**Background**

A robot maker supplies plants that load machines and stack pallets. Their stations stand far apart, and the parts are light. The maker needs a floor-standing, six-axis industrial robot arm with a long reach. It will sell 200 a year.

**Goals**

- Carry 10 kg, gripper included, with the load's centre up to 100 mm in front of the tool face and 50 mm beside its axis.
- Reach at least 2.2 m from the first, vertical axis to the wrist's centre, in every direction round the base.
- Move each of the three main axes at 100°/s and each of the three wrist axes at 300°/s.
- Return to a taught point within ±0.2 mm, from whichever side it comes.
- Hold the load when power fails, and let a fitter release each axis by hand.
- Stop a main axis mechanically if it runs away at full speed.
- Switch compressed air for four double-acting gripper functions close to the tool.

**Constraints**

- Mass at most 800 kg, so that the plants' forklifts can place it.
- The base must turn within a circle 1.3 m across, because conveyors stand close to it.
- The floor has four M20 anchors on a 690 mm circle.
- The tool face follows ISO 9409-1-40-4-M6.
- An existing separate cabinet holds six servo drives on a 325 V link, a 24 V supply and the controller. It connects by plugs at floor level. Air comes through a G1/4 fitting.
- The robot works indoors at 5 to 40 °C, in dust and oil mist, for two shifts a day, inside a fence.

**Design reasoning**

## What the long reach does to the joints

The links are 950 mm and 1,540 mm, with the upper tube 140 mm above the elbow. The elbow opens 60° from square, which leaves 24.8° between the lower arm and the line to the wrist. The reach is then √(950² + 1,546² + 2 × 950 × 1,546 × cos 24.8°) = 2,441 mm.

I estimate 40 kg for the lower arm and 85 kg for everything beyond the elbow, plus 10 kg of load.

| Axis | Needed | Available, rated / peak |
|---|---|---|
| 1, turn | about 430 kg m² stretched out, rotor included: 100°/s in 1.75 × 430 / 2,400 = 0.3 s | 1,300 / 2,400 N m |
| 2, lower arm | (95 × 0.95 + 40 × 0.4) × 9.81 = 1,040 N m | 1,370 / 2,400 N m |
| 3, upper arm | under 460 N m, before the housing behind the elbow balances any of it | 1,370 / 2,400 N m |
| 4, roll | 98 × 0.206 = 20 N m | 40 / 60 N m |
| 5, bend | 98 × (0.2 + 0.05) = 25 N m, with the reaction of axis 6 | 30 / 50 N m |
| 6, twist | 98 × 0.05 = 5 N m | 12 / 25 N m |

## Keeping weight off the far end

| Choice | Alternative | Why it loses |
|---|---|---|
| Axis 3 driven from the shoulder by crank and rod | Gearbox at the elbow | Motor (18.6 kg) and output shaft, wheel and bearings (about 20 kg) add 360 N m. Axis 2 then needs 1,400 N m, above its rating, before any case is counted, and it must also hold the upper arm's own moment, which the rod now takes to the stand. |
| Wrist motors behind the elbow | Motors of axes 5 and 6 at the wrist | They add 3.8 kg at the tube's end, over a third of the payload. |
| Three spur stages, 179:1 | Two stages | Each needs 13.4:1. A 17-tooth pinion of module 3 then wants a wheel 684 mm across, against 288 mm. |

The two shoulder gearboxes stand on either side of the lower arm and share their gears and lid. The arm is bolted to one output shaft. Its other cheek rides on a 150 mm bearing round the crank's drive.

The crank is 190 mm long, but with the elbow 60° from square its lever is only 95 mm. The axis 3 brake slips at 16 × 179.4 = 2,870 N m, so the rod must stand 30 kN.

## Gears that keep their centres

Each main axis has a 2.5 kW, 8 N m servo. At 3,000 rpm, 179:1 gives 100°/s, and axis 1 at 172:1 is slightly faster.

The first axis's motor turns with the base, 461 mm behind the axis. The tail reaches 581 mm, so the base sweeps a circle 1,162 mm across. Base and cover are iron, which grows like the steel gears and holds their play.

The shoulder cases are aluminium. Their 165 mm bearing seats are bored 0.08 mm tight, so that they still grip when warm. Oil stands above the shoulder motors' noses, so these motors have shaft seals to keep their brakes dry.

The crossed roller bearing under the base sees its worst load when axis 2 hits its stop, with an estimated 57 kN: at most 57 kN × 0.138 m = 7.9 kN m. As a roller load that is 2 × 7.9 / 0.2275 = 69 kN, against 173 kN static.

## A full circle that still has a stop

A 30 mm pin against a fixed 30 mm lug, at 180 mm radius, would cost 19° of the circle. Instead the pin pushes a loose ring, whose finger meets a lug 2° past the range on either side. The finger bends in a crash and is renewed. It gives way at an estimated 5,000 N m, of which the drive's peak takes up 2,400, so the 650 J of full speed bend it through 650 / 2,600 = 0.25 rad, or 14°. Whether it stays on the lug that far has to be worked out; if not, the ring must be thicker.

Axis 2 has a soft aluminium sleeve at each end of travel, which is crushed in the same way. Backward, travel ends 65° from upright, which costs some room behind the robot. Beyond 75° the rod can strike the turn motor, and a runaway ignores any limit in the controller. A sleeve gives way at 57 kN × 0.138 m = 7,870 N m, of which the drive's peak and the arm's weight take up 2,400 + 1,040 = 3,440. The rest stops the 520 J of full speed within 520 / 4,430 = 0.117 rad, or 6.7°. The arm meets the sleeve at 65.5°, and so halts at about 72°.

The elbow has only rubber buffers.

## A wrist worked through the tube

Two 0.4 kW motors roll with the tube and drive side-by-side shafts. Each has 5:1 spur gears at the rear, then a 3:1 bevel pair and a 4:1 spur train in the wrist. That makes 60:1, or 300°/s. Axis 4 has its own motor and 56:1.

The drive shafts are 15 mm tubes with 1,266 mm between their rear and sleeve bearings. Their first bending frequency is about 23 Hz, and they turn at 10 Hz.

The aluminium tube is 100 mm outside and 88 mm inside. A 10 kg load bends it by about 98 × 1,338³ / (3 × 72,000 × 1.97 × 10⁶) = 0.55 mm. This droop is constant for a given load and pose.

Axis 6 passes across the bend axis, so the controller must correct it whenever axis 5 moves.

## Pieces and processes for 200 a year

| Pieces | Material | Process and what it asks |
|---|---|---|
| Floor plate, sole ring, stop ring | mild steel S235 | laser-cut; flat shapes |
| Foot, base, base cover | cast iron | sand-cast, milled; 1.5° draft, 3 mm on machined faces |
| Gear cases, lids, domed covers, lower arm, rod, housing, tube, sleeve, wrist castings | aluminium A356 | sand-cast, with cores where hollow; bearing seats machined |
| Crank | ductile iron | sand-cast, milled |
| Spur gears and pinion shafts, except the roll wheel | 16MnCr5 | hobbed, case-hardened, ground; room for the hob to run out |
| Output shafts | 42CrMo4 | forged, bored, turned, ground |
| Hub, roll shaft, roll wheel, elbow stubs, tool flange | 42CrMo4 | turned; the roll wheel also hobbed |
| Drive shafts, cable tube | S355 | cut or turned from tube |
| Elbow and rod caps; harness guide | acetal; PA12 | turned; laser-sintered |

Motors, bearings, seals, bevel gears, valves and connectors are bought. Sand casting suits these large hollow bodies at this volume, and patterns can be changed after the first castings.

## Cables past six joints

The harness lies in the foot as a 1.4 m spiral that winds with axis 1. It rises through a 62 mm bore in the cable tube. The arm's branch passes a fixed 30 mm guide in axis 2's hollow output shaft and climbs inside the lower arm. Rolling loops in the rear housing and its cap follow axis 4.

A board in the stand reads all six resolvers, and a battery keeps their turns counted. Four valves sit on the sleeve behind the wrist. Six buttons at the foot release the brakes. The cabinet's 24 V can fail, and would hold a brake open for as long as its button is pressed. So only a release box feeds the buttons. It comes with the robot, hangs on its charger beside the cabinet and, once the cabinet is switched off, plugs into the foot in place of the cabinet's power plug. Its 24 V battery of 1.2 Ah can feed a 1 A brake for over an hour. Its timer opens the brakes only in short pulses, so that an unslung arm sinks in steps.

## Building and servicing

1. Build the axis 1 gearbox on its cover, lower the base onto it, then fit the foot from below.
2. Build both shoulder gearboxes on the bench.
3. Mount the axis 2 gearbox, then the lower arm with crank and rod, then the axis 3 gearbox.
4. Build the upper arm, slide in the rear motor unit with both long shafts, and plug in the wrist.
5. Set the upper arm on its elbow stubs, pin the rod, lay the cables and fill the oil.

The wrist pulls off after four screws. With its end cover off, a shoulder motor comes out between the cases.

## Check against the brief

| Target | Verdict |
|---|---|
| 10 kg at the stated offset | Drive torque: met, on estimated masses. Gear teeth, and the joint between each gear case and the base, which relies on dry friction of five M20 screws: to be tested. |
| 2.2 m reach, all round | Met: 2.44 m, ±180° |
| 100 and 300°/s | Met for each axis alone. Axes 5 and 6 cannot always both run at full speed, because motor 6 also makes the correction. |
| ±0.2 mm from any side | Missed. Play in axis 1 gives about 0.29 mrad × 2.44 m = 0.7 mm on reversal, besides the wrist's play. Approach from one side: to be tested. The controller therefore ends every return this way, slowly, so that the same tooth flanks touch. Coming from the other side, the arm then has to pass the point by more than the play and turn back, which needs free room there. The aluminium arms also grow by 2,441 × 21.5 × 10⁻⁶ = 0.05 mm per degree, so 4° of warming after teaching uses up the 0.2 mm. They need temperature sensors, which the model lacks, and a correction in the controller. |
| Hold and release | Holding: met, as axis 2's brake holds 2,870 N m against 1,040. Release: not met until the release box is in the model and its pulses are tested. The arm must be slung before the brake of axis 2 or 3 is released. |
| Runaway stop | Axis 1, and axis 2's sleeves: to be tested, with their gear teeth, through which the motors' rotors are stopped. Axis 2: missed both ways, as the elbow can reach its buffers before the arm reaches its sleeves while axis 3 holds still. Axis 3: missed, as its buffers suit low speed only. The elbow needs crush sleeves that stop a runaway of either axis, and their load on arm, rod and gears has to be worked out. Axis 2's sleeves are not sized for a free fall. |
| Four air functions | Met: four 5/2 valves, about 360 mm behind the wrist's centre. They fall back when power fails, so the gripper must be piped to grip in that state. |
| 800 kg | About 700 kg estimated: to be weighed |
| 1.3 m base circle | Met: 1.16 m |
| Anchors, tool face, cabinet, air | Met, but for the cabinet: four 22 mm holes on 690 mm, four M6 on 40 mm, G1/4 inlet. The robot maker has yet to confirm that the cabinet's plugs and data link fit, and that its drives give each main motor 9 A, and 16 A at peak. |
| 5 to 40 °C, dust, two shifts | Seals or covers protect the joints; their tightness, gear life and warm running are to be tested |

The model below still lacks the elbow's crush sleeves, the release box and the arms' temperature sensors. No robot may be delivered until the sleeves are built in, and until all stops and the release box are tested. The ±0.2 mm can't be promised before the return from the same side is tested and the arms' growth is corrected.

design.py (build123d, millimetres) builds the pieces and their assembly, and ends with product, the parts list, where each made piece names the folder of its shop programs. Part 1 of 5:

FILE: design.py
import math
from contextlib import contextmanager
from functools import cache

from build123d import *


# Skeleton
SHOULDER_HEIGHT = 850
LOWER_ARM = 950
TUBE_OFFSET = 140
UPPER_ARM = 1540
WRIST_TO_FLANGE = 100
CRANK = 190
LEAN, DROOP, BEND = -8, 7, 83

# Shop allowances
STOCK = 3  # on cast faces that are machined
DRAFT = 1.5
EDGE = 0.5  # lead-in chamfers
SEAT, PRESS, SLIP = 0.01, 0.03, -0.04  # on a shaft: bearing seat k5, pressed hub, pilot
PILOT = -0.15  # on a large spigot whose bore is milled
SHIM = 0.5  # chosen at assembly to preload a pair of taper roller bearings
TIGHT = -0.02  # in a housing or shaft: small bearing seat N7, keyseat P9
WARM = 0.00048  # of the diameter: what an aluminium seat outgrows a steel ring by at 68 C
MARK, DIMPLE = (4, 0.8), (16, 6)  # a calibration mark; the hollow for the head of a screw that holds a casting on the mill
PITCH = {3: 0.5, 4: 0.7, 5: 0.8, 6: 1, 8: 1.25, 10: 1.5, 12: 1.75, 16: 2, 20: 2.5}
CLEAR = {3: 3.4, 4: 4.5, 5: 5.5, 6: 6.6, 8: 9, 10: 11, 12: 13.5, 16: 17.5, 20: 22}
HEAD = {3: 5.5, 4: 7, 5: 8.5, 6: 10, 8: 13, 10: 16, 12: 18, 16: 24, 20: 30}  # ISO 4762
SINK = {4: 8, 5: 10, 6: 11, 8: 15, 10: 18, 12: 20, 16: 26, 20: 40}  # M20 has a washer under its head
KEYS = {12: (4, 4, 2.5), 14: (5, 5, 3), 24: (8, 7, 4), 32: (10, 8, 5)}  # DIN 6885 by shaft: width, height, depth in the shaft

# Taper roller bearings: bore, outside, width, cup's and cone's width, load ratio e, rollers' diameter and count
TAPERS = {"30204": (20, 47, 15.25, 12, 14, 0.35, 6.3, 14), "30205": (25, 52, 16.25, 13, 15, 0.37, 6.3, 16), "32004": (20, 42, 15, 12, 15, 0.37, 5.2, 15),
          "32008": (40, 68, 19, 14.5, 19, 0.37, 6.6, 22), "32918": (90, 125, 23, 18, 23, 0.34, 8.2, 32), "32924": (120, 165, 29, 23, 29, 0.35, 10.5, 32)}
# Other bearings: bore, outside, width, grams
BALLS = {"6900": (10, 22, 6, 10), "6001": (12, 28, 8, 22), "6002": (15, 32, 9, 30), "61807": (35, 47, 7, 30), "61808": (40, 52, 7, 33), "61830": (150, 190, 20, 1150)}
JOURNAL = BALLS["6900"][2]
ROD_BEARING = (30, 62, 25, 340)  # sealed spherical roller bearing 2206
MAIN_BEARING = (160, 295, 35, 11400)  # bolted crossed roller bearing
MAIN_INNER_PCD, MAIN_OUTER_PCD = 184, 270

# Gear stages from the motor on: module, pinion's teeth, wheel's teeth, play at 20 C
# The spur stages have fixed centres, which are bored with the case's dowels and measured. One gear of each mesh is then chosen by its class of tooth thickness.
# The iron base grows like its gears, so axis 1 keeps its play within 0.01. In the aluminium cases the last mesh has 0.02 at 5 C and 0.1 at 68 C,
# and the arm's weight holds it on one flank. Shims set the lapped bevel pairs.
TURN_STAGES = (2, 17, 99, 0.08), (2.5, 19, 106, 0.05), (3, 20, 106, 0.03)  # 172 : 1
SHOULDER_STAGES = (1.25, 19, 114, 0.08), (2, 17, 90, 0.05), (3, 17, 96, 0.04)  # 179 : 1
INPUT_STAGE = (0.8, 17, 85, 0.05)  # first stage of all three wrist axes
ROLL_STAGE = (1, 17, 190, 0.05)  # 56 : 1 in all
BEVEL_STAGE, FORK_STAGE, MITRE_STAGE = (1.5, 15, 45, 0.04), (1.25, 17, 68, 0.03), (2.5, 16, 16, 0.03)  # 60 : 1 in all
PINION, WHEEL = 1, 2


def centres(stage):
    return stage[0] * (stage[1] + stage[2]) / 2


def tip(module, count):
    return module * (count + 2)


def ring_seat(outside):
    """A bore in aluminium that still grips a steel ring when the robot is warm."""
    return outside + min(TIGHT, -round(WARM * outside, 2))


def cone_seat(bore):
    """n5 under a taper roller bearing's cone."""
    return bore + (0.025 if bore <= 25 else 0.04)


def shrunk(bore):
    """A seat on which a warmed wheel carries twice its peak torque, before its key counts."""
    return bore + round(0.0018 * bore, 2)


def polar(radius, angle, centre=(0, 0)):
    return centre[0] + radius * math.cos(math.radians(angle)), centre[1] + radius * math.sin(math.radians(angle))


def ring(pcd, count, start=0, centre=(0, 0)):
    return [polar(pcd / 2, start + 360 * k / count, centre) for k in range(count)]


def swung(points, angle):
    """Points, or circles (x, y, r), turned about the origin."""
    return [(*polar(math.hypot(p[0], p[1]), math.degrees(math.atan2(p[1], p[0])) + angle), *p[2:]) for p in points]


def paired(points):
    return [(x, way * y) for x, y in points for way in ((1, -1) if y else (1,))]


def grown(circles, by):
    return [(x, y, r + by) for x, y, r in circles]


def oblong(x0, x1, y0, y1, r):
    return [(x0 + r, y0 + r, r), (x1 - r, y0 + r, r), (x1 - r, y1 - r, r), (x0 + r, y1 - r, r)]


CENTRE = [(0, 0)]

# Foot, on a sole ring and a floor plate
PLATE_FLATS, PLATE_THICK, PLATE_HOLE = 700, 25, 440
FLOOR_BOLTS = ring(690, 4, 22.5)
FOOT_RADIUS, FOOT_NECK, FOOT_WALL, FOOT_PAD = 285, 200, 14, -300
FOOT_ROOM, FOOT_LEDGE, FOOT_DECK, FOOT_HEIGHT = 99, 115, 123, 141
FOOT_SCREWS, FOOT_TOOLING = paired([polar(260, a) for a in (50, 90, 130)]), paired([polar(245, a) for a in (10, 145)])
PANEL, PANEL_LEVEL, PANEL_WINDOW = (224, 130, 4), 72, (92, 55)
PANEL_AIR, PANEL_EARTH, PANEL_SCREWS = (22, 0), (22, -44), paired([(-102, 55), (102, 55)])
# Heavy-duty housings 16 B and 6 B: place, cut-out's length, screws' spacing, poles. Each has one locking lever, which swings out over the panel's end.
INLETS = {"Power": (-70, 86, 103, (4, 8)), "Signal": (70, 52, 70, (4, 6))}
INLET_WIDTH, INLET_PITCH = 35, 32
BUTTONS, BUTTON_THREAD = [(x, y) for x in (-31, -7) for y in (27, 0, -27)], (16, 1)  # one releases the brake of each axis
TRAY, TRAY_SCREWS = (236, 2), ring(458, 3, 90)  # the harness's spiral lies on it
TRUNK, HUB_CLAMP = (38, 27), 30  # the harness: bore of its clamps, and from its middle to its clip's screw; length of the clamp in the cable tube
AIR_THREAD = (14, 1)  # barrel of a G1/4 bulkhead fitting
GROMMETS = {"Base": (25, 19, 17), "Case": (36, 28, 26), "Cap": (20, 14, 7), "Sleeve": (16, 10, 11)}  # hole, bore, wall

# Base, from the joint with the cover under it. It is one casting with the stand's carrier, and turns with its motor round a wheel that is fixed on the foot.
BASE_DROP, BASE_HEIGHT, BASE_FRONT, BASE_FRONT_HALF, BASE_CORNER = 606, 110, 282, 139, 15
TURN_SLOW = (-centres(TURN_STAGES[2]), 0)
TURN_FAST = (TURN_SLOW[0] - centres(TURN_STAGES[1]), 0)
TURN_MOTOR = (TURN_FAST[0] - centres(TURN_STAGES[0]), 0)
BASE_WAIST, BASE_TAIL = (0, 0, 199), (*TURN_MOTOR, 120)
BASE_OUTLINE = [BASE_WAIST, BASE_TAIL, BASE_WAIST, *oblong(0, BASE_FRONT, -BASE_FRONT_HALF, BASE_FRONT_HALF, BASE_CORNER)[1:3]]
BASE_SUMP, BASE_LAND, BASE_SKIRT = [(0, 0, 167), (*TURN_SLOW, 140), (*TURN_MOTOR, 88), (*TURN_SLOW, 140)], 30, 20
BASE_CEILINGS = (88, 95, 125, 140, 157)  # over the sump and the first wheel, and under the spine, the tray and the motor
SPINE_TOP, SPINE_HALF, PEDESTAL_TOP, PEDESTAL_RADIUS, PEDESTAL_HOLES = 143, 74, 175, 101, (215, 255, 297)
BASE_COVER, BASE_KEEL, BASE_BOSS, MAIN_SEAT = -20, -27, -51, -23  # undersides of the cover's rim, keel and boss; the main bearing's seat
BASE_COVER_SCREWS = paired([polar(183, a) for a in (15, 45, 75, 105)] + [(-145, 162), (-250, 145), (-360, 124)] + [polar(104, a, TURN_MOTOR) for a in (100, 155)])
BASE_COVER_DOWELS = [(183, 0), polar(104, 180, TURN_MOTOR)]
TURN_LEVELS = (0, 12, 46, 48, 72, 74, 92, 104)  # lower bearings, large wheel, middle wheel, first wheel, upper bearings
TURN_KEYS = (TURN_LEVELS[3] + 14, TURN_LEVELS[5] + 14)
HUB_BARREL, HUB_BORE, HUB_SINK, HUB_WEB, HUB_TOP, HUB_FLANGE = 150, 80, 6, 23, 36, 208
HUB_END = 2 * PLATE_THICK + FOOT_HEIGHT - HUB_SINK + BASE_DROP - SHOULDER_HEIGHT
HUB_SCREWS, HUB_DOWEL = ring(120, 8, 22.5), [(60, 0)]
HUB_SEAL, TUBE_SEAL, CABLE_TUBE, TUBE_COLLAR = (150, 190, 15), (70, 90, 10), (70, 62), (78, 3)  # the tube turns with the base, and takes the harness down the hub
WHEEL_TOOLING, WEB_TOOLING = ring(264, 6), ring(MAIN_INNER_PCD, 6, 15)
MOTOR_SPIGOT, TURN_MOTOR_PCD, MOTOR_PCD, MOTOR_CLOCK = 130, 180, 165, 23
BASE_VENT = (-272, 0)  # oil stands up to the rollers of the upper bearings
BASE_COVER_TOOLING = paired([(215, 110), (-305, 134)])  # the front pair drains the tray
# A pin under the base takes the finger of a loose ring along until that meets a lug of the foot, 2 degrees past the range either way
# The finger bears the drive's peak torque. In a crash it bends at 5000 N m, takes the 650 J of full speed within 8 degrees, and is renewed.
TURN_RANGE, TURN_OVERRUN = 180, 2
STOP_PIN, STOP_PIN_SINK, STOP_TRACK = (30, 42), 24, 180
STOP_RING, STOP_FINGER, STOP_BED = (196, 254, 16), (30, 232), FOOT_DECK + 1.5  # spigot, outside and thickness; width and reach; the level on which it lies
STOP_LUG = (228, 22)  # its distance from the axis, and its radius

# Stand, from the shoulder axis
GAP = 128  # middle to each gear case
CARRIER_PAD, CARRIER_FLOOR, CARRIER_TOP, NOSE_TOP, LUG_TOP, RIB_TOP = (-172, -474), -446, -412, -394, -356, -345  # the pad: its rear and lower edges
CARRIER_REAR, CARRIER_FRONT, CARRIER_NOSE = -227, 262, 273
NOSE_LUG, REAR_RIB, RIB_SCREWS, RIB_HOLE = (250, 269, 14, 62), (-298, 44, 80), [(-279, -362), (-279, -435)], (-283, -466)  # a rib's end, inside and outside
TURN_CABLE_HOLE = (-100, -392)
TRANSPORT_SCREW = (-146, -452)
CASE_BOLTS = [(x, -434) for x in (-20, 22, 64, 106, 148)]  # class 10.9 at 570 N m, on a bare and dry joint face
CASE_BOLT, CASE_WASHER, CASE_SINK = (20, 60), (21, 37, 3), 2  # a hardened ISO 7089 washer spreads each head's load on the aluminium
CASE_DOWELS = [(1, -456), (127, -456)]
CARRIER_DRAINS = paired([(214, 74)])
CARRIER_CLIP = (112, -30)
BOARD_BAY, BAY_DRAIN = (-197, -96, -96, 96), (-120, CARRIER_FLOOR + 3)
BOARD, BOARD_AT, BOARD_HOLES, BOARD_LIFT = (90, 130, 1.6), (-147, -24), [*paired([(-40, 60), (40, 60)]), (-27, 0)], 8  # the fifth post is under the sockets
BOARD_PLUGS = {"axis 3": (-44, 5), "wrist": (-17, 7), "cabinet": (7, 8), "axis 1": (23, 5), "axis 2": (42, 5)}  # upright sockets along the rear edge: place, cable's diameter
PLUG_LINE, PLUG_HEIGHT, LEAD_HEIGHT, BATTERY_PLUG = -36, 17.5, 26, (-20, 54)  # the cables cross the board in their jackets
BATTERY_AT, BATTERY_SCREWS = (BOARD_AT[0], 68), [(-38, 0), (38, 0)]
BAY_SCREWS, BAY_ENTRY, ENTRY_DEPTH = paired([(-190, 112), (-105, 112)]), (BOARD_BAY[1], -84, -80, 30), 16  # the cables leave sideways, through a rubber block
FOAM, FOAM_FREE = 1.6, 2.5  # a sealing strip, squeezed until its cover sits on washers, and as it comes
CASE_OUTLINE = [(0, 0, 197), (-166, -160, 30), (-148, -268, 30), (-22, -440, 30), (152, -440, 30), (278, -366, 30), (278, -150, 30)]
EYE_AT, EYE_ANGLE = 40, 73

# Shoulder gearboxes, from the inner face outward, with x toward the motor
CASE_THICK, CASE_FLOOR = 72, 26
TRAIN_ANGLE = {-1: -55, 1: -85}  # axis 2 has its motor in front, axis 3 behind
SLOW, MOTOR = (centres(SHOULDER_STAGES[2]), 0), (323, 0)
FAST = polar(centres(SHOULDER_STAGES[1]), -math.degrees(math.acos((centres(SHOULDER_STAGES[1]) ** 2 + math.dist(SLOW, MOTOR) ** 2 - centres(SHOULDER_STAGES[0]) ** 2)
                                                                  / (2 * centres(SHOULDER_STAGES[1]) * math.dist(SLOW, MOTOR)))), SLOW)
GEAR_ROOM = [(0, 0, 156), (*FAST, 78), (*MOTOR, 30), (*SLOW, 100)]
LID_BOLTS = [polar(175, a) for a in range(90, 271, 30)] + [(88, 154), (176, 123), (286, 75), (335, -119), (268, -151), (180, -159), (90, -167)]
TIP_BOLTS = [(372, -8), (340, 46)]  # from the lid's side into blind holes, which leave the seat of the motor's O-ring whole
LID_DOWELS = [polar(175, 165), (357, -72)]
LID_PLATE, LID_ROOM, LID_CROWN, LID_POST, LID_TOP, LID_HUB = 88, 97, 107, 112, 135, 98
LID_POSTS = [(-15, 146), (19, -156), (212, 104)]
OIL_PLUGS = [(-128, 0), (316, -88)]
LID_BOSS, LID_CLIP, LID_TOOLING = 119, (236, 16), [polar(174, 135), polar(174, 225), (132, 138), (225, -154)]
CASE_TOOLING = {-1: [(-150, -190), (-50, -350), (262, -365)], 1: [(-160, -185), (240, -150), (240, -350)]}  # they drain the covers too
LEVELS = (26, 29, 63, 67, 91, 32, 50, 95)  # inner bearings, large wheel, middle wheel, first wheel, outer bearings
SHOULDER_KEYS = (LEVELS[3] + 14, LEVELS[0] + 12)
# The output shaft's bearings stand back to back, which puts their load centres 108 apart. A circlip and the clamp ring hold the cones,
# and the shim is chosen for 0.13 of preload at 20 C, of which the aluminium case gives up 0.11 at 68 C.
OUTPUT_CUPS = (45, 93)  # their backs
OUTPUT_CONES = (OUTPUT_CUPS[0] - TAPERS["32924"][2], OUTPUT_CUPS[1] + TAPERS["32924"][2])
CUP_SHOULDER, CIRCLIP, CIRCLIP_FACE = (156, 5), (116, 4, 10, 11), 2  # bore and thickness; DIN 471: groove, thickness, width, lugs
CLAMP_RING_TOP, CLAMP_RING_SCREWS = 130, ring(100, 8)
OUTPUT_BORE, OUTPUT_END, OUTPUT_TOP, OUTPUT_SINK = 64, -20, 118, 8
# Both bolted faces hold twice the brake's 2870 N m. To arm or crank: class 10.9 screws at 115 N m hold 3200 by friction, and four hardened dowels as much again.
# To the wheel: class 10.9 screws at 70 N m hold 5700 in oil, and four spring pins stand behind them.
OUTPUT_BOLTS, OUTPUT_DOWELS, HARD_DOWEL = ring(92, 8, 22.5), ring(92, 4), (12, 40)
CLOSE_POSITION, FORK_POSITION, OPEN_POSITION = 0.02, 0.03, 0.08  # the zone of a dowel's hole: near its datums, in the wrist fork, and in the large castings
HARD_DOWEL_HEAD, DIAMOND_HEAD = 11.96, 9.92  # the halves that stand out of their seats
WEB, WEB_BORE, RIM_BORE, WEB_SCREWS, WEB_PINS = (44, 52), 200, 244, ring(222, 12), ring(222, 4, 15)
OUTPUT_SEAL = (140, 165, 12)
SUPPORT_PCD, SUPPORT_RECESS, SUPPORT_FACE = 216, (244, 3), 110
SUPPORT_SCREWS = ring(SUPPORT_PCD, 8, 22.5)
HARNESS_HOLE = (205, -390)
GUIDE_BORE, GUIDE_WALL, GUIDE_BELL, GUIDE_END, GUIDE_SCREWS = 30, 3, 30, -56, ring(178, 3, 60)  # a fixed liner keeps the harness off the turning shaft of axis 2
# A block on the right case carries a soft aluminium sleeve at each end, which the ends of a groove in the arm's cheek meet.
# A sleeve bears the arm's weight and the drive's peak torque (25 kN). In a crash it is upset at about 57 kN, takes the 520 J of full speed within 7 degrees while both push on, and is renewed.
ARM_RANGE, OVERRUN = (-65, 100), 0.5  # axis 2 from upright, and from there to the sleeves; beyond 75 back the rod could strike the turn motor
CRUSH_SLEEVE, CRUSH_TRACK, CRUSH_ANGLE, CRUSH_LEVEL = (25, 36, 6), 138, 30, -26  # outside, length and floor; where its middle lies
ARM_STOP_HEIGHT, ARM_STOP_SCREWS, ARM_STOP_DOWELS = 39, [(-28, 120), (-11, 140), (11, 140), (28, 120)], [(-31, 138), (31, 138)]
ARM_GROOVE = (105, 157, 29)  # radii and depth

# Domed covers
COVER_WALL, COVER_LIP, COVER_RIM = 5, 6, 76  # the lip is thicker than the face, and feeds it in the mould
COVER_POST = (165, -376)
SWELL = [(0, 0, 162), (292, -10, 84)]  # along the gear train
# Contours: level, the shares of the case's and the swell's outline, and inset
DOME_RIM = (0.996, 0.004)
DOME_ROWS = [(64, *DOME_RIM, 1.3), (73, *DOME_RIM, 1.8), (82, *DOME_RIM, 2.3), (91, *DOME_RIM, 2.9), (100, 0.99, 0.01, 5), (108, 0.97, 0.03, 9), (115, 0.88, 0.12, 14),
             (120, 0.67, 0.33, 13), (124, 0.4, 0.6, 8.5), (128, 0.17, 0.83, 5.5), (133, 0.06, 0.92, 4), (140, 0.03, 0.895, 4.5), (146.6, 0.03, 0.84, 9), (152.3, 0.03, 0.78, 13.5),
             (158.3, 0.03, 0.7, 19.5), (161.7, 0.03, 0.64, 24), (164.1, 0.03, 0.58, 28.5), (165.1, 0.03, 0.54, 31.5), (165.5, 0.03, 0.52, 33)]
DOME_SHOULDER = (91, 115)  # between these levels the upright rim turns into the face
BAND_WIDTH, BAND_SQUEEZE, BAND_GRIP = 17, 0.8, 0.3

# Lower arm, from the shoulder axis: height, rear, front, half width, edge radius
ARM_ROWS = [(0, -100, 142, 88, 12), (620, -100, 106, 79, 12), (800, -56, 96, 76, 12), (828, -53, 84, 69, 12), (868, -52, 56, 66, 12), (LOWER_ARM, -52, 52, 66, 12)]
DRUM_RADIUS, DRUM_HALF, ARM_WALL, ARM_WEB, CHANNEL_HALF = 172, 116, 14, -45, 58
HEAD_RADIUS, HEAD_HALF = 56, 78
RUNOUT_HALF = 20  # the channel runs out over the head's back, where the rod passes while the front buffers give
TROUGH_HALF, TROUGH_START = 32, 722
ARM_HOLES = [(-61, 452), (15, 452), (-61, 308)]
ARM_PAD, RATING_PLATE, CLAMP_PLATE = (402, 118, 112), (632, 56, 92), (733, 88, 100)  # on the front: middle, height, width
HATCH, HATCH_OPENING = (400, 112, 106), 76  # in the web, behind the rod
ARM_CLIP, ARM_CLIP_RIB = (-18, HATCH[0]), 96
THIRD_BEARING_AT, THIRD_FLOAT = 82, 2  # its inner ring is free to slide either way
ROD_WIDTH, ROD_THICK, ROD_HALF, ROD_EYE = 66, 30, 17.5, 43
ROD_SPACER, PIN_GRIP, CRANK_FACE = 6, 61, 52
FORK_HALF = ROD_BEARING[2] / 2 + ROD_SPACER
CRANK_SEAT = PIN_GRIP - ROD_BEARING[2] - ROD_SPACER  # the length over which the crank grips its pin
ROD_BUSH, ROD_RELIEF = 38, (-284, 147, 270)
ARM_TOOLING = [polar(141, 35), (-141, 0), (-16, 884)]
RATING_PLUG = (RATING_PLATE[0], 26, 12)  # place and hole
STUB_SCREWS, STUB_JACKS, STUB_SHOULDER, STUB_FLANGE, STUB_WELL = ring(90, 6), ring(90, 2, 30), 67, 108, 90
ELBOW_SEAL, ELBOW_PLUG = (50, 68, 8), (52, 7)  # a lip seal outside each bearing, and a sealing cap behind it

# Rear housing, from the elbow axis
BARREL, HOUSING_REAR, HOUSING_FRONT, CAP_END = 113, -290, 210, -447
BARREL_INSIDE, CAP_SPIGOT, CHAMBER_FLOOR = 101, (214, 14), -227
DECK, HOOD_TOP, HOOD_HALF, HOOD_REAR, HOOD_BROW, HOOD_FRONT = 227, 322, 72, -388, 122, 160
HOOD_SCREWS, HARNESS_ENTRY, CAP_NOTCH = [(-45, 0), (92, 0)], (92, 0), -370
HOUSING_DRAINS, HOUSING_FOOT = paired([(x, 32) for x in (-12, 25, 60)]), (180, 0)
EAR_OUTLINE, EAR_INSIDE, EAR_HALF = [(0, 0, 79), (156, 134, 6), (-73, 134, 6)], 82, 122
PLINTH, PLINTH_HALF = (-278, 132, 150, 203), 108  # the ledge under the hood
LUG_OUTLINE, LUG_HALF = [(-252, -6, 36), (-60, -6, 36), (-60, 80, 20), (-268, 80, 20)], 100
ELBOW_CAP, ELBOW_RECESS, ROD_CAP, ROD_RECESS = 135, 116, 62, 44
CAP_CORD, CAP_GLAND, CAP_GROOVE = 1.5, 1.2, (-7, -5)  # the O-ring that holds a black cap
DECK_CLIP, JUNCTION_BLOCK, BLOCK_SCREWS = (-130, -36), (-62, -49), [(-20, 9), (20, -9)]
CLIP = (20, 18)  # P-clip: bore, and from its middle to its screw
FRONT_BUFFERS, FRONT_PAD, REAR_BUFFERS = paired([(143, 50)]), 28, paired([(-246, 42)])  # the front pair lands on the rails beside the arm's trough
# The rear pair lands on two ledges in the arm's channel, and has 15 of travel before metal meets
ELBOW_RANGE, BUFFER_SWING, REAR_BUFFER, REAR_PAD = 60, 4, (22, 28), -39
RAIL_RELIEF = [(-310, -58), (-150, -58), (-150, -9), (-170, -13), (-170, 0), (-210, 0), (-210, -22), (-310, -43)]  # room for the arm's rails, which drains the pin's recess
BRACKET_SCREWS, BRACKET_SPAN, BRACKET_LEVELS, BRACKET_END, BRACKET_THICK = [(-258, 78), (-127, 78)], (-487, -45), (62, 104), -40, 6
BRACKET_BEND, BRACKET_CORNER, COUPLING_SCREWS = 10, 20, [(-98, 83), (-58, 83)]

# Roll and wrist drives, along the tube from the elbow
ROLL_BEARINGS, ROLL_END, ROLL_FLANGE, ROLL_WAIST, ROLL_BORE, ROLL_SLOT = (-230, 160), -240, 182, 78, 66, 30
ROLL_SEAL = (140, 170, 12)
ROLL_TEETH = (-262, -250)
ROLL_WHEEL_SCREWS, TUBE_SCREWS, SLEEVE_SCREWS = ring(78, 6, 30), ring(121, 8, 22.5), ring(100, 12, 15)
ROLL_PINION = polar(centres(ROLL_STAGE), 100)
ROLL_MOTOR_ANGLE = 48
ROLL_MOTOR = polar(centres(INPUT_STAGE), ROLL_MOTOR_ANGLE, ROLL_PINION)
ROLL_BRACKET, BRIDGE, BRIDGE_POSTS, BRIDGE_DOWELS, BRACKET_FEET, BRACKET_DOWELS = (-228, -204), (-286, -264), [(-36, 144), (34, 104)], [(-20, 148), (36, 118)], 59, 38
BRIDGE_TOP, BRIDGE_NIPPLE = 156, (ROLL_PINION[0], sum(ROLL_TEETH) / 2)
MOTOR_PLATE, MOTOR_CUP, CUP_SCREWS = (-301, -287), (136, 168, 2), [polar(76, a) for a in (-10, 125, 170, 305)]  # the cup: bore, outside, depth of its pilot
KEEPER, KEEPER_SINK = (5.3, 25, 1.5), 3.5  # one washer, sunk under the wheels, holds both long shafts' rear bearings in the motor plate
KEEPER_FACE = MOTOR_PLATE[1] - KEEPER_SINK
SMALL_SPIGOT, SMALL_PCD = 60, 75
SHAFT_OFFSET, SHAFT_TUBE, SHAFT_SPAN, SHAFT_PIN = 21, (15, 11), (-245, 1280), 15
SHAFT_SOCKET, SHAFT_GROUND, SHAFT_LEAD = (12, 30), 14.95, (14.5, 8)  # the thinner tip leads into the sleeve's bearing
SHAFTS = [(-SHAFT_OFFSET, 0), (SHAFT_OFFSET, 0)]
WRIST_MOTORS = {s: (s * SHAFT_OFFSET, s * centres(INPUT_STAGE)) for s in (-1, 1)}
WRIST_MOTOR_CLOCK = -20
INPUT_BORE, INPUT_WIDTH = 12, 10
INPUT_LEVELS = {-1: MOTOR_PLATE[1] + 13, 1: MOTOR_PLATE[1] + 2}  # the two wheels overlap, one behind the other

# Tube and sleeve
TUBE_FLANGE, TUBE_BLEND, SLEEVE_SEAM = (166, 20), 20, 1205
TUBE, TUBE_BORE, FLARE, SLEEVE, SLEEVE_SPAN = 100, 88, 905, 130, (964, 1302)
SLEEVE_BORE, SLEEVE_ROOM = 110, 111  # the bored seat of the wrist, and the cored room behind it
SLEEVE_PILOT, SLEEVE_WALL, SLEEVE_DOWEL = (122, 4), 983, [(50, 0)]
SLEEVE_DRAIN, SLEEVE_RELIEF = 1010, 0.3  # the sleeve seats on the end of the tube, and clears its shoulder
FORK_SCREW_LINE, FORK_DOWELS = SLEEVE_SPAN[1] - 11, ring(120, 2, 45)  # four screws go through the sleeve into the fork's spigot
VALVE_PLATE, VALVE_PLATE_SCREWS = (1050, 1285, 60, 6), [(1068, 0), (1250, 0)]
VALVE_AT, VALVE_SCREWS = (1182, 0), paired([(-45, 40), (45, 40)])
CONNECTOR_AT, CONNECTOR_SCREWS = (1106, 14), paired([(0, 38)])
REGULATOR_AT, REGULATOR_SCREWS = (1088, -45), [(-19, 0), (19, 0)]
OUTLET, OUTLET_DIP, HOSE_OUTLET = 1005, 30, 1032

# Wrist, from its centre
WRIST_RADIUS, WRIST_NOSE, WRIST_BROW, WRIST_HALF, WRIST_COVER, WRIST_EDGE = 56, 50, -70, 58, 10, 8
WRIST_BOX = SLEEVE_SPAN[1] - UPPER_ARM
WRIST_DISC, WRIST_DISC_AT, WRIST_DISC_SEAT = (68, 2), (-198, 0), -WRIST_RADIUS - 1.5  # a bare plate, let into the underside
WRIST_SPIGOT, WRIST_WELL, FORK_FLOOR, FORK_GAP, RIB_HALF = 22, -240, 45, 35, 7
SLEEVE_MOUTH = WRIST_SPIGOT + 4
IDLER = (-FORK_STAGE[0] * FORK_STAGE[2], 0)
CROSS = (IDLER[0] - centres(FORK_STAGE), 0)
FORK_TEETH, BEVEL_KEY = (46, 57), 38
BEVEL_PINION_BACK, BEVEL_WHEEL_BACK, MITRE_FRONT, MITRE_BACK = 46, 23.5, 13, 26  # from the cones' apex; the idler passes 1.5 behind the bevel wheel
WRIST_SCREWS = paired([(-31, 41), (-143, 46), (-215, 42)])
WRIST_DOWELS = paired([(-46, 45)])
MITRE_KEY, MITRE_SHIM = (MITRE_BACK - 6.2, 12), 0.3  # middle and length of the key; the shim that sets a bevel pair's play
BEND_SCREWS, BEND_DOWELS = ring(29, 6, 30), ring(29, 2)
TILT_RADIUS, TILT_HALF, TILT_BACK, NOSE, NOSE_END = 50, 33, -46, 54, 86
TILT_BORE, FLANGE_BEARING, FLANGE_TRACK = 45, 73, 30
FLANGE, FLANGE_PCD, FLANGE_RECESS = 50, 40, 25  # ISO 9409-1-40-4-M6


# Features. A side is a direction and a level, ("+Z", 20), or a plane; points on it are its other two coordinates.
def spots(side, points=CENTRE):
    """A plane at each point, its z looking out of the side."""
    if isinstance(side, Plane):
        return [Plane(side.from_local_coords(p), side.x_dir, side.z_dir) for p in points]
    (sign, axis), level = side
    k = "XYZ".index(axis)
    out = [float(sign + "1") * (i == k) for i in range(3)]
    return [Plane((*p[:k], level, *p[k:]), (0, 1, 0) if k == 0 else (1, 0, 0), out) for p in points]


def belt(circles, level=0):
    """The face inside a belt that runs anticlockwise round circles (x, y, r)."""
    pairs = list(zip(circles, [*circles[1:], circles[0]]))
    turns = [math.degrees(math.atan2(b[1] - a[1], b[0] - a[0]) - math.acos((a[2] - b[2]) / math.dist(a[:2], b[:2]))) for a, b in pairs if a != b]
    edges = [] if turns else [Edge.make_circle(circles[0][2], Plane((*circles[0][:2], level)))]
    for k, turn in enumerate(turns):
        a, b = pairs[k]
        wrap = (turn - turns[k - 1]) % 360
        edges.append(Edge.make_three_point_arc(*[(*polar(a[2], turn - wrap * f, a), level) for f in (1, 0.5, 0)]))
        edges.append(Edge.make_line((*polar(a[2], turn, a), level), (*polar(b[2], turn, b), level)))
    return Face(Wire(edges))


def drafted(circles, start, end, edge=0, draft=DRAFT):
    """A body that narrows from the outline at start to end, where its edge is rounded."""
    inset = abs(end - start) * math.tan(math.radians(draft))
    body = Solid.make_loft([belt(circles, start).outer_wire(), belt(grown(circles, -inset), end).outer_wire()], ruled=True)
    return body.fillet(edge, at_level(body, end)) if edge else body


def at_level(body, level):
    return [e for e in body.edges() if all(abs(e.position_at(t).Z - level) < 0.001 for t in (0, 0.3, 1))]


def two_sided(circles, half, edge=0, draft=DRAFT):
    """An outline in x and z, drafted to both sides of the parting at y = 0."""
    return drafted(circles, 0, half, edge, draft).fuse(drafted(circles, 0, -half, edge, draft)).rotate(Axis.X, 90)


def boss_y(circles, start, end, edge=0, draft=DRAFT):
    return drafted(circles, -start, -end, edge, draft).rotate(Axis.X, 90)


def prism_y(points, half):
    return Solid.extrude(Face(Wire.make_polygon([(x, -half, z) for x, z in points])), (0, 2 * half, 0))


def block(x0, x1, y0, y1, z0, z1):
    return Solid.make_box(x1 - x0, y1 - y0, z1 - z0, Plane((x0, y0, z0)))


def spun(points, plane=Plane.XY):
    """Points (radius, z) revolved about a plane's z."""
    points = [p for k, p in enumerate(points) if math.dist(p, points[k - 1]) > 0.0001]
    return Solid.revolve(Face(Wire.make_polygon([(r, 0, z) for r, z in points])), 360, Axis.Z).moved(plane.location)


def drum(diameter, start, end, plane=Plane.XY, edge=0):
    body = Solid.make_cylinder(diameter / 2, end - start, plane.offset(start))
    return body.fillet(edge, body.edges().filter_by(GeomType.CIRCLE)) if edge else body


def stepped(start, steps, way, edge=EDGE):
    """The line along steps (diameter, end) or cones (diameter, end, diameter there), with every outside corner chamfered. way: 1 on a shaft, -1 in a bore."""
    line = []
    for k, (d, end, *cone) in enumerate(steps):
        r0, r1 = d / 2, (cone[0] if cone else d) / 2
        before = way * (r0 - steps[k - 1][-1 if len(steps[k - 1]) > 2 else 0] / 2) if k else r0
        after = way * (r1 - steps[k + 1][0] / 2) if k + 1 < len(steps) else r1
        line += [(r0 - way * edge, start), (r0, start + edge)] if r0 and before > edge and not cone else [(r0, start)]
        line += [(r1, end - edge), (r1 - way * edge, end)] if r1 and after > edge and not cone else [(r1, end)]
        start = end
    return line


def turned(start, outside, bore=None, edge=EDGE):
    add(spun(stepped(start, outside, 1, edge) + stepped(start, bore or [(0, outside[-1][1])], -1, edge)[::-1]))


def plate(outline, start, end):
    add(Solid.extrude(outline.moved(Pos(0, 0, start)), (0, 0, end - start)))


def rounded(level, radius):
    fillet([e for e in edges() if abs(e.center().Z - level) < 0.001], radius)


def cored(*rooms):
    for room in rooms:
        add(room, mode=Mode.SUBTRACT)


def faced(side, span=(-1200, 1200), across=(-1200, 1200), above=40):
    """Takes off what stands above a side, within span and across."""
    corners = [p.origin for p in spots(side, [(span[i], across[j]) for i, j in ((0, 0), (1, 0), (1, 1), (0, 1))])]
    add(Solid.extrude(Face(Wire.make_polygon(corners)), spots(side)[0].z_dir * above), mode=Mode.SUBTRACT)


def hollowed(side, points, line, above):
    add([spun([(0, above), (line[0][0], above), *line], plane) for plane in spots(side, points)], mode=Mode.SUBTRACT)


def drill_end(d, depth):
    return [(d / 2, -depth), (0, -depth - d / 2 / math.tan(math.radians(70)))]


def bored(side, points, d, depth, lead=EDGE, above=0):
    """A flat-bottomed bore. With a lead-in it is a seat; without, it only gives room."""
    hollowed(side, points, [(d / 2 + lead, 0), (d / 2, -lead), (d / 2, -depth), (0, -depth)], above)


def seated(side, points, d, depth, lead=EDGE, above=0):
    """The seat of a bearing's outer ring."""
    bored(side, points, ring_seat(d), depth, lead, above)


def recessed(side, inside, outside, depth):
    add(spun([(inside / 2, 0), (outside / 2, 0), (outside / 2, -depth), (inside / 2, -depth)], spots(side)[0]), mode=Mode.SUBTRACT)


def grooved(root, start, end):
    add(spun([(root / 2, start), (root, start), (root, end), (root / 2, end)]), mode=Mode.SUBTRACT)


def blended(d, level, radius):
    """Rounds the inside corner where a diameter leaves a shoulder."""
    fillet([e for e in edges().filter_by(GeomType.CIRCLE) if abs(e.radius - d / 2) + abs(e.arc_center.Z - level) < 0.001], radius)


def pocketed(side, circles, depth):
    plane = spots(side)[0]
    add(Solid.extrude(belt(circles), (0, 0, -depth)).moved(plane.location), mode=Mode.SUBTRACT)


def drilled(side, points, d, depth, above=0):
    hollowed(side, points, [(d / 2, 0), *drill_end(d, depth)], above)


def marked(side, point):
    """An axis is at its zero when the two marks across its joint line up. The turn counters are set there"""
    d, depth = MARK
    hollowed(side, [point], [(d / 2, 0), (d / 2, -depth), (0, -depth - 0.3 * d)], 2)


def dimples(side, points):
    return [drum(DIMPLE[0], -DIMPLE[1], STOCK + 1, plane) for plane in spots(side, points)]


def counterbored(side, points, size, sink, depth, above=0):
    hollowed(side, points, [(SINK[size] / 2, 0), (SINK[size] / 2, -sink), (CLEAR[size] / 2, -sink), *drill_end(CLEAR[size], depth)], above)


def reamed(side, points, d, depth, above=0):
    hollowed(side, points, [(d / 2, 0), (d / 2, -depth), (d / 2 - 0.1, -depth), *drill_end(d - 0.2, depth + 1)], above)


def tap_drill(size, pitch):
    return round(size - pitch + 0.01, 1)


def tapped(side, points, size, depth, above=0, pitch=None):
    pitch = pitch or PITCH[size]
    core = tap_drill(size, pitch)
    hollowed(side, points, [(size / 2, 0), (size / 2, -depth), (core / 2, -depth), *drill_end(core, depth + 2 * pitch)], above)


def keyseat(d, middle, length):
    add(make_key(d, length, TIGHT).moved(Pos(0, 0, middle)), mode=Mode.SUBTRACT)


def keyway(d, start, end):
    width, height, depth = KEYS[d]
    add(block(0, d / 2 + height - depth + 0.3, -width / 2, width / 2, start, end), mode=Mode.SUBTRACT)


def flank(module, count, play, radius):
    """Half the angle that a 20 degree involute tooth takes at a radius. Each gear gives half the play."""
    pressure = math.radians(20)
    roll = math.acos(min(1, module * count / 2 * math.cos(pressure) / radius))
    return math.degrees((math.pi / 2 - play / 2 / module) / count + math.tan(pressure) - pressure - math.tan(roll) + roll)


def toothed(stage, gear, start, end):
    """Cuts the gaps of a spur stage's pinion or wheel, which has a tooth on +x."""
    module, count, play = stage[0], stage[gear], stage[3]
    root, top = module * (count / 2 - 1.25), module * (count / 2 + 1.05)
    low = max(root, module * count / 2 * math.cos(math.radians(20)))
    flare = math.degrees(0.2 * module / root) * (low > root + 0.5 * module)  # the hob leaves a pinion's teeth wider at the root
    spans = 6 if count < 30 else 2  # each arc of a flank takes two
    radii = [low + (top - low) * (k / spans) ** (2 if low > root else 1) for k in range(spans + 1)]
    edges = []
    for k in range(count):
        point = lambda r, way, tooth=k: (*polar(r, 360 * tooth / count + way * (flank(module, count, play, r) + flare * (r == root))), start)
        for way in (-1, 1):
            edges += [Edge.make_three_point_arc(*[point(r, way) for r in radii[i:i + 3]]) for i in range(0, spans, 2)]
            foot = [point(r, way) for r in (root, root + 0.3 * module, low)] if flare else [point(root, way), point(low, way)] * (low > root)
            edges += [Edge.make_line(a, b) for a, b in zip(foot, foot[1:])]
        edges += [Edge.make_line(point(top, -1), point(top, 1)), Edge.make_line(point(root, 1), point(root, -1, k + 1))]
    gaps = Face(Wire.make_circle(top + 0.2, Plane.XY.offset(start)), [Wire(edges)])
    add(Solid.extrude(gaps, (0, 0, end - start)), mode=Mode.SUBTRACT, clean=False)


# Foot and base
def foot_plate_outline():
    return [(*p, 20) for p in ring((PLATE_FLATS - 40) / math.cos(math.pi / 8), 8, 22.5)]


def make_foot_plate():
    with BuildPart() as part:
        with BuildSketch():
            add(belt(foot_plate_outline()))
            Circle(PLATE_HOLE / 2, mode=Mode.SUBTRACT)
        extrude(amount=PLATE_THICK)
        drilled(("+Z", PLATE_THICK), FLOOR_BOLTS, CLEAR[20], PLATE_THICK + 1)
        tapped(("+Z", PLATE_THICK), FOOT_SCREWS, 12, PLATE_THICK + 4)
    return part.part


def make_sole_ring():
    with BuildPart() as part:
        with BuildSketch():
            Circle(FOOT_RADIUS - 3)
            Circle(PLATE_HOLE / 2, mode=Mode.SUBTRACT)
        extrude(amount=PLATE_THICK)
        drilled(("+Z", PLATE_THICK), FOOT_SCREWS, CLEAR[12], PLATE_THICK + 1)
        tapped(("+Z", PLATE_THICK), TRAY_SCREWS, 6, 12)
    return part.part


def make_loop_tray():
    with BuildPart() as part:
        with BuildSketch():
            Circle(TRAY[0])
            with Locations(*CENTRE, *TRAY_SCREWS):  # the middle hole is a drain
                Circle(CLEAR[6] / 2, mode=Mode.SUBTRACT)
        extrude(amount=TRAY[1])
    return part.part


def on_panel(points):
    return [(y, z + PANEL_LEVEL) for y, z in points]


def stop_lugs():
    (reach, radius), half = STOP_LUG, STOP_FINGER[0] / 2
    angle = TURN_RANGE + TURN_OVERRUN - 180 + math.degrees(math.asin((STOP_PIN[0] / 2 + half) / STOP_TRACK) + math.asin((half + radius) / reach))
    return [[(*polar(r, way * angle), radius) for r in (reach, reach + radius)] for way in (-1, 1)]


def make_foot():
    top, pad, (wide, high), (spigot, outside, _) = FOOT_HEIGHT + STOCK, PANEL[0] / 2 + 4, PANEL_WINDOW, STOP_RING
    with BuildPart() as part:
        add([drafted([(0, 0, FOOT_RADIUS)], -STOCK, FOOT_LEDGE, 6), drafted([(0, 0, FOOT_NECK)], FOOT_ROOM, FOOT_DECK, 3)])
        add([drafted([(0, 0, outside / 2 - 4)], FOOT_ROOM, STOP_BED + STOCK), drafted([(0, 0, spigot / 2 + STOCK)], FOOT_DECK, top)])
        add([drafted(lug, FOOT_LEDGE - 1, top) for lug in stop_lugs()])
        add(drafted(oblong(FOOT_PAD - 7, -212, -pad, pad, 12), -STOCK, FOOT_HEIGHT - 1, 5))  # pad of the connector panel
        room = drafted([(0, 0, FOOT_RADIUS - FOOT_WALL)], -STOCK - 1, FOOT_ROOM, 8)
        window = block(FOOT_PAD - 8, -229, -wide, wide, PANEL_LEVEL - high, PANEL_LEVEL + high).fuse(block(FOOT_PAD - 8, FOOT_PAD, -pad - 6, pad + 6, -STOCK, top))
        cored(room.cut(*[drafted([(*p, 16)], -10, top, draft=-DRAFT) for p in FOOT_SCREWS]), drum(HUB_BORE + 4, FOOT_ROOM - 1, top + 1), window)
        drilled(("+Z", FOOT_LEDGE), FOOT_TOOLING, CLEAR[6], 18)
        faced(("-Z", 0))
        drilled(("-Z", 0), FOOT_SCREWS, CLEAR[12], 70)
        counterbored(("-Z", FOOT_ROOM), HUB_SCREWS, 12, 2, FOOT_HEIGHT - HUB_SINK - FOOT_ROOM + 1)
        faced(("+Z", FOOT_HEIGHT))
        counterbored(("+Z", FOOT_LEDGE), FOOT_SCREWS, 12, 13, 50)
        bored(("+Z", FOOT_HEIGHT), CENTRE, HUB_BARREL, HUB_SINK)
        reamed(("+Z", FOOT_HEIGHT - HUB_SINK), HUB_DOWEL, 10, 16)
        recessed(("+Z", FOOT_HEIGHT), spigot, outside, FOOT_HEIGHT - STOP_BED)
        faced(("-X", FOOT_PAD))
        tapped(("-X", FOOT_PAD), on_panel(PANEL_SCREWS), 6, 14)
        marked(("+Z", FOOT_LEDGE), (FOOT_RADIUS - 14, 0))
    return part.part


def inlet_screws(*kinds):
    return [point for x, _, spacing, _ in map(INLETS.get, kinds or INLETS) for point in paired([(x + way * INLET_PITCH / 2, spacing / 2) for way in (-1, 1)])]

def make_connector_panel():
    with BuildPart() as part:
        with BuildSketch():
            RectangleRounded(*PANEL[:2], 6)
            for x, length, *_ in INLETS.values():
                with Locations((x, 0)):
                    RectangleRounded(INLET_WIDTH, length, 3, mode=Mode.SUBTRACT)
            with Locations(*PANEL_SCREWS):
                Circle(CLEAR[6] / 2, mode=Mode.SUBTRACT)
        extrude(amount=PANEL[2])
        tapped(("+Z", PANEL[2]), inlet_screws(), 4, 6)
        tapped(("+Z", PANEL[2]), [PANEL_EARTH], 5, 6)
        tapped(("+Z", PANEL[2]), [PANEL_AIR], AIR_THREAD[0], 7, pitch=AIR_THREAD[1])
        tapped(("+Z", PANEL[2]), BUTTONS, BUTTON_THREAD[0], 7, pitch=BUTTON_THREAD[1])
    return part.part


def in_base(points):
    """Points on a side of the stand, with their heights as the base counts them."""
    return [(u, z + BASE_DROP) for u, z in points]


def base_rooms():
    """The oil room, which follows the outside up under the tray, the spine and the motor, and a dry pocket in front"""
    under, (sump, wheel, spine, tray, motor) = -STOCK - 1, BASE_CEILINGS
    oil = drafted(BASE_SUMP, under, sump, 5).fuse(drafted([(*TURN_FAST, 105)], under, wheel, 1), drafted([(*TURN_MOTOR, 78)], under, motor, 5),
                                                 drafted([(*TURN_SLOW, 56), (*TURN_MOTOR, 56)], under, spine, 5), drafted([(-180, 81, 30), (-180, -81, 30), (48, 0, 111)], under, tray, 5))
    bosses = [drafted([(*shaft, r)], TURN_LEVELS[7] + 3, motor + 1, draft=-DRAFT) for shaft, r in ((TURN_SLOW, 38), (TURN_FAST, 35))]
    dry = drafted([(110, 145, 12), (110, -145, 12), *[(x - BASE_SKIRT + 3, math.copysign(abs(y) - 13, y), 12) for x, y, _ in BASE_OUTLINE[3:]]], under, sump, 5)
    dry = dry.fuse(drafted(oblong(130, CARRIER_FRONT - 18, -109, 109, 12), under, tray, 5))
    return oil.cut(*bosses), dry.cut(drafted([(0, 0, BASE_SUMP[0][2] + BASE_LAND - 3)], under - 1, tray + 1, draft=-1))


def make_base():
    roof, half, floor, top = BASE_HEIGHT - 1, GAP + STOCK + 2, CARRIER_FLOOR + BASE_DROP, CARRIER_TOP + BASE_DROP
    rib_sides = ("-Y", 2 - REAR_RIB[2]), ("+Y", REAR_RIB[2] - 2)
    with BuildPart() as part:
        add(drafted(BASE_OUTLINE, -STOCK, BASE_HEIGHT, 5))
        add(drafted([(*TURN_MOTOR, PEDESTAL_RADIUS + 2)], roof, PEDESTAL_TOP + STOCK))
        add(drafted(oblong(TURN_MOTOR[0], CARRIER_REAR + 16, -SPINE_HALF, SPINE_HALF, 8), roof, SPINE_TOP, 5))
        add(drafted(oblong(CARRIER_REAR, CARRIER_FRONT, -half, half, 12), roof, top + STOCK))  # carrier of the gear cases
        add(drafted(oblong(CARRIER_FRONT - 22, CARRIER_NOSE, -95, 95, 10), roof, NOSE_TOP + BASE_DROP, 5))
        add(drafted(oblong(*NOSE_LUG, 7), top, LUG_TOP + BASE_DROP, 2, draft=4))
        add(drafted(oblong(CARRIER_REAR - 2, CARRIER_REAR + 20, -GAP, GAP, 8), roof, RIB_TOP + BASE_DROP + STOCK))  # rear wall
        add([drafted(oblong(REAR_RIB[0], CARRIER_REAR + 16, *sorted(way * y for y in REAR_RIB[1:]), 8), roof, RIB_TOP + BASE_DROP - 4, 3) for way in (-1, 1)])
        add(drafted(oblong(BAY_ENTRY[1], CARRIER_FRONT - 24, -96, 96, 14), top + 5, floor, 5), mode=Mode.SUBTRACT)  # tray
        add(drafted(oblong(*BOARD_BAY, 8), top + 5, floor, 3), mode=Mode.SUBTRACT)
        cored(*base_rooms(), drum(116, roof, PEDESTAL_TOP + STOCK + 1, Plane((*TURN_MOTOR, 0))), drum(CABLE_TUBE[1], roof, floor + 1),
              *[dimple for side in rib_sides for dimple in dimples(side, in_base(RIB_SCREWS))])
        faced(("-Z", 0))
        for shaft, size in ((TURN_SLOW, "30205"), (TURN_FAST, "30204")):
            bored(("-Z", TURN_LEVELS[7] + 3), [shaft], TAPERS[size][1] + TIGHT, TAPERS[size][2] + SHIM - 3)
        tapped(("-Z", 0), BASE_COVER_SCREWS, 10, 24)
        reamed(("-Z", 0), BASE_COVER_DOWELS, 10, 16)
        faced(("+Z", RIB_TOP + BASE_DROP))
        faced(("+Z", top), (CARRIER_REAR + 21, CARRIER_FRONT - 23), above=80)
        bored(("+Z", PEDESTAL_TOP + STOCK), [TURN_MOTOR], 2 * PEDESTAL_RADIUS + 6, STOCK, lead=0)
        bored(("+Z", PEDESTAL_TOP), [TURN_MOTOR], MOTOR_SPIGOT, 5)
        tapped(("+Z", PEDESTAL_TOP), ring(TURN_MOTOR_PCD, 4, 45, TURN_MOTOR), 10, 23)
        bored(("+Z", SPINE_TOP), [BASE_VENT], 26, 1, lead=0)  # oil filler
        tapped(("+Z", SPINE_TOP - 1), [BASE_VENT], 16, SPINE_TOP - BASE_CEILINGS[2] + 2, pitch=1.5)
        bored(("+Z", floor), CENTRE, TUBE_COLLAR[0] + 1, TUBE_COLLAR[1], lead=0)
        bored(("+Z", floor - TUBE_COLLAR[1]), CENTRE, CABLE_TUBE[0], floor - BASE_CEILINGS[3])
        tapped(("+Z", top), BAY_SCREWS, 5, 12)
        pocketed(("+Z", top), oblong(BAY_ENTRY[0] - 11, BAY_ENTRY[1] + 11, *BAY_ENTRY[2:], 9), ENTRY_DEPTH)
        tapped(("+Z", floor), on_board(BOARD_HOLES) + on_board(BATTERY_SCREWS, BATTERY_AT), 4, 9)
        tapped(("+Z", floor), [CARRIER_CLIP], 6, 12)
        drilled(("+Z", floor), CARRIER_DRAINS, CLEAR[6], floor - BASE_CEILINGS[3] + 1)
        for way, (name, rib) in zip((-1, 1), rib_sides):
            side = name, way * GAP
            pocketed(("+Z", top + STOCK), oblong(CARRIER_PAD[0], CARRIER_FRONT + 14, *sorted((way * GAP, way * (GAP + 24))), 11), CARRIER_TOP + STOCK - CARRIER_PAD[1])
            tapped(side, in_base(CASE_BOLTS), CASE_BOLT[0], 38)
            reamed(side, in_base(CASE_DOWELS), 10, 15)
            tapped(side, in_base([TRANSPORT_SCREW]), 12, 19)
            tapped((name, rib - way * DIMPLE[1]), in_base(RIB_SCREWS), 8, 30)
            tapped((name, rib + way * 1.2), in_base([RIB_HOLE]), 10, 12)
        drilled(("+Y", GAP), in_base([BAY_DRAIN]), 5, GAP - BOARD_BAY[3] + 6)
        drilled(("-X", CARRIER_REAR), in_base([TURN_CABLE_HOLE]), GROMMETS["Base"][0], 20)
        for angle in PEDESTAL_HOLES:  # for a user's cable clips
            tapped(Plane((*polar(PEDESTAL_RADIUS + 1.2, angle, TURN_MOTOR), SPINE_TOP), (0, 0, 1), (*polar(1, angle), 0)), CENTRE, 10, 14)
        marked(("+X", BASE_FRONT - 0.3), (0, 8))
    return part.part


def make_base_cover():
    """It closes the base from below, and rides on the main bearing."""
    boss = (0, 0, MAIN_BEARING[1] / 2 + 18)
    with BuildPart() as part:
        add(drafted(BASE_OUTLINE, STOCK, BASE_COVER, 3))
        add([drafted([boss, (-STOP_TRACK, 0, 30)], BASE_COVER + 5, BASE_BOSS, 3), drafted([(0, 0, 50), (*TURN_FAST, 40)], BASE_COVER + 5, BASE_KEEL, 3)])
        cored(drafted([(0, 0, MAIN_BEARING[1] / 2 - STOCK)], STOCK + 1, MAIN_SEAT + STOCK, 3), drum(HUB_SEAL[1] - 14, BASE_BOSS - 1, 0), *dimples(("+Z", 0), BASE_COVER_TOOLING))
        drilled(("-Z", BASE_COVER), BASE_COVER_TOOLING, CLEAR[6], -BASE_COVER)
        faced(("+Z", 0))
        bored(("+Z", 0), CENTRE, MAIN_BEARING[1], -MAIN_SEAT)
        bored(("+Z", MAIN_SEAT), CENTRE, 244, 3, lead=0)  # the inner ring stands free
        bored(("+Z", MAIN_SEAT - 3), CENTRE, HUB_SEAL[1] - 8, 10, lead=0)  # lets an anvil through to the inner ring
        tapped(("+Z", MAIN_SEAT), ring(MAIN_OUTER_PCD, 12), 10, 19)  # blind, to keep the oil in
        for shaft, size in ((TURN_SLOW, "30205"), (TURN_FAST, "30204")):
            bored(("+Z", 0), [shaft], TAPERS[size][1] + TIGHT, TAPERS[size][2])
        reamed(("+Z", 0), BASE_COVER_DOWELS, 10, 15)
        bored(("-Z", BASE_BOSS), CENTRE, HUB_SEAL[1], HUB_SEAL[2] + 1)
        bored(("-Z", BASE_BOSS), [(-STOP_TRACK, 0)], STOP_PIN[0], STOP_PIN_SINK)
        counterbored(("-Z", BASE_COVER), BASE_COVER_SCREWS, 10, 11, 1 - BASE_COVER)
        bored(("-Z", BASE_COVER), [TURN_MOTOR], 26, 3, lead=0)  # oil drain
        tapped(("-Z", BASE_COVER + 3), [TURN_MOTOR], 16, -BASE_COVER, pitch=1.5)
    return part.part


def make_stop_ring():
    (spigot, outside, thick), (width, reach) = STOP_RING, STOP_FINGER
    with BuildPart() as part:
        with BuildSketch() as outline:
            Circle(outside / 2)
            Rectangle(reach, width, align=(Align.MIN, Align.CENTER))
            fillet(outline.vertices().group_by(Axis.X)[-2], 10)
            fillet(outline.vertices().group_by(Axis.X)[-1], 3)
            Circle(spigot / 2 + 0.3, mode=Mode.SUBTRACT)
        extrude(amount=thick)
    return part.part


def make_stop_pin():
    with BuildPart() as part:
        turned(0, [(STOP_PIN[0] + PRESS, STOP_PIN[1])], edge=1)
    return part.part


def make_turn_hub():
    """It stands on the foot. Its pilot is tight in both the wheel and the bearing, so that the pinion runs true round the wheel."""
    with BuildPart() as part:
        turned(HUB_END, [(HUB_BARREL + PILOT, TURN_LEVELS[1] - 9), (MAIN_BEARING[0] + SEAT, HUB_WEB), (HUB_FLANGE, HUB_TOP)], [(HUB_BORE, HUB_TOP - TUBE_SEAL[2] - 1), (TUBE_SEAL[1], HUB_TOP)], edge=1)
        drilled(("+Z", HUB_TOP), ring(MAIN_INNER_PCD, 12), CLEAR[10], HUB_TOP - HUB_WEB + 1)
        tapped(("-Z", HUB_END), HUB_SCREWS, 12, 25)
        reamed(("-Z", HUB_END), HUB_DOWEL, 10, 15)
    return part.part


def make_cable_tube():
    top, (outside, bore) = CARRIER_FLOOR + BASE_DROP, CABLE_TUBE
    with BuildPart() as part:
        turned(HUB_END + 4, [(outside + 2 * SLIP, BASE_CEILINGS[3]), (outside + 2 * PRESS, top - TUBE_COLLAR[1]), (TUBE_COLLAR[0], top)], [(bore, top)], edge=1)
    return part.part


def make_turn_wheel():
    low, high = TURN_LEVELS[1:3]
    with BuildPart() as part:
        plate(belt([(0, 0, tip(*TURN_STAGES[2][::2]) / 2)]), low, high)
        drilled(("+Z", high), WHEEL_TOOLING + WEB_TOOLING, CLEAR[6], high - low + 1)
        recessed(("-Z", low), HUB_FLANGE + 6, MAIN_BEARING[1] + 4, 1.5)  # the bearing's outer ring runs free
        bored(("-Z", low), CENTRE, MAIN_BEARING[0], HUB_WEB - low + 0.5)
        drilled(("-Z", low), ring(MAIN_INNER_PCD, 12), CLEAR[10], HUB_WEB - low + 1)
        bored(("+Z", high), CENTRE, HUB_FLANGE + 6, high - HUB_WEB, lead=0)  # the hub's flange lies inside the rim
        toothed(TURN_STAGES[2], WHEEL, low, high)
    return part.part


# Intermediate shafts of the main axes: each has a pinion, and the wheel of the stage before on a key
def pinion_shaft(stage, bearing, levels, steps, teeth, seat, key_at):
    bore, _, width = TAPERS[bearing][:3]
    with BuildPart() as part:
        turned(levels[0] - width + 1, [(cone_seat(bore), levels[0]), *steps, (cone_seat(bore), levels[7] + width - 1)])
        keyseat(seat, key_at, 20)
        toothed(stage, PINION, *teeth)
    return part.part


def keyed_wheel(stage, bore, hub, span, teeth):
    steps = [(hub, teeth[0]), (tip(stage[0], stage[2]), teeth[1]), (hub, span[1])]
    with BuildPart() as part:
        turned(span[0], steps[teeth[0] == span[0]:3 - (teeth[1] == span[1])], [(bore, span[1])])
        keyway(bore, *span)
        toothed(stage, WHEEL, *teeth)
    return part.part


def make_turn_slow_shaft():
    z = TURN_LEVELS
    return pinion_shaft(TURN_STAGES[2], "30205", z, [(32, z[1] - 1), (tip(*TURN_STAGES[2][:2]), z[3]), (shrunk(32), z[7])], (z[1] - 1, z[3]), 32, TURN_KEYS[0])


def make_turn_fast_shaft():
    z = TURN_LEVELS
    return pinion_shaft(TURN_STAGES[1], "30204", z, [(28, z[3] - 1), (tip(*TURN_STAGES[1][:2]), z[5]), (shrunk(24), z[7])], (z[3] - 1, z[5]), 24, TURN_KEYS[1])


def make_turn_middle_wheel():
    return keyed_wheel(TURN_STAGES[1], 32, 48, (TURN_LEVELS[3], TURN_LEVELS[7]), TURN_LEVELS[3:5])


def make_turn_first_wheel():
    return keyed_wheel(TURN_STAGES[0], 24, 40, (TURN_LEVELS[5], TURN_LEVELS[7]), TURN_LEVELS[5:7])


def make_slow_shaft():
    z = LEVELS
    return pinion_shaft(SHOULDER_STAGES[2], "30205", z, [(32, z[1] - 1), (tip(*SHOULDER_STAGES[2][:2]), z[3]), (shrunk(32), z[7])], (z[1] - 1, z[3]), 32, SHOULDER_KEYS[0])


def make_fast_shaft():
    z = LEVELS
    return pinion_shaft(SHOULDER_STAGES[1], "30204", z, [(shrunk(24), z[6]), (28, z[3] - 1), (tip(*SHOULDER_STAGES[1][:2]), z[4] + 1), (28, z[7])], (z[3] - 1, z[4] + 1), 24, SHOULDER_KEYS[1])


def make_middle_wheel():
    return keyed_wheel(SHOULDER_STAGES[1], 32, 48, (LEVELS[3], LEVELS[7]), LEVELS[3:5])


def make_first_wheel():
    return keyed_wheel(SHOULDER_STAGES[0], 24, 40, (LEVELS[0], LEVELS[6]), LEVELS[5:7])


def make_output_shaft():
    journal, (d, length) = cone_seat(TAPERS["32924"][0]), HARD_DOWEL
    with BuildPart() as part:
        turned(OUTPUT_END, [(journal, WEB[1] - 4), (136, WEB[1]), (RIM_BORE + SEAT, LEVELS[2]), (136, OUTPUT_CUPS[1] - 3), (journal, OUTPUT_TOP)], [(OUTPUT_BORE, OUTPUT_TOP)], edge=1)
        grooved(CIRCLIP[0], CIRCLIP_FACE - CIRCLIP[1] - 0.15, CIRCLIP_FACE)
        reamed(("-Z", OUTPUT_END), OUTPUT_DOWELS, d, length / 2)
        counterbored(("+Z", OUTPUT_TOP), OUTPUT_BOLTS, 12, OUTPUT_SINK, 73)
        drilled(("-Z", OUTPUT_END), OUTPUT_BOLTS, CLEAR[12], 70)
        tapped(("+Z", OUTPUT_TOP), CLAMP_RING_SCREWS, 6, 13)
        tapped(("+Z", LEVELS[2]), WEB_SCREWS, 10, LEVELS[2] - WEB[1] + 3)
        drilled(("+Z", LEVELS[2]), WEB_PINS, 10, LEVELS[2] - WEB[1] + 1)
    return part.part
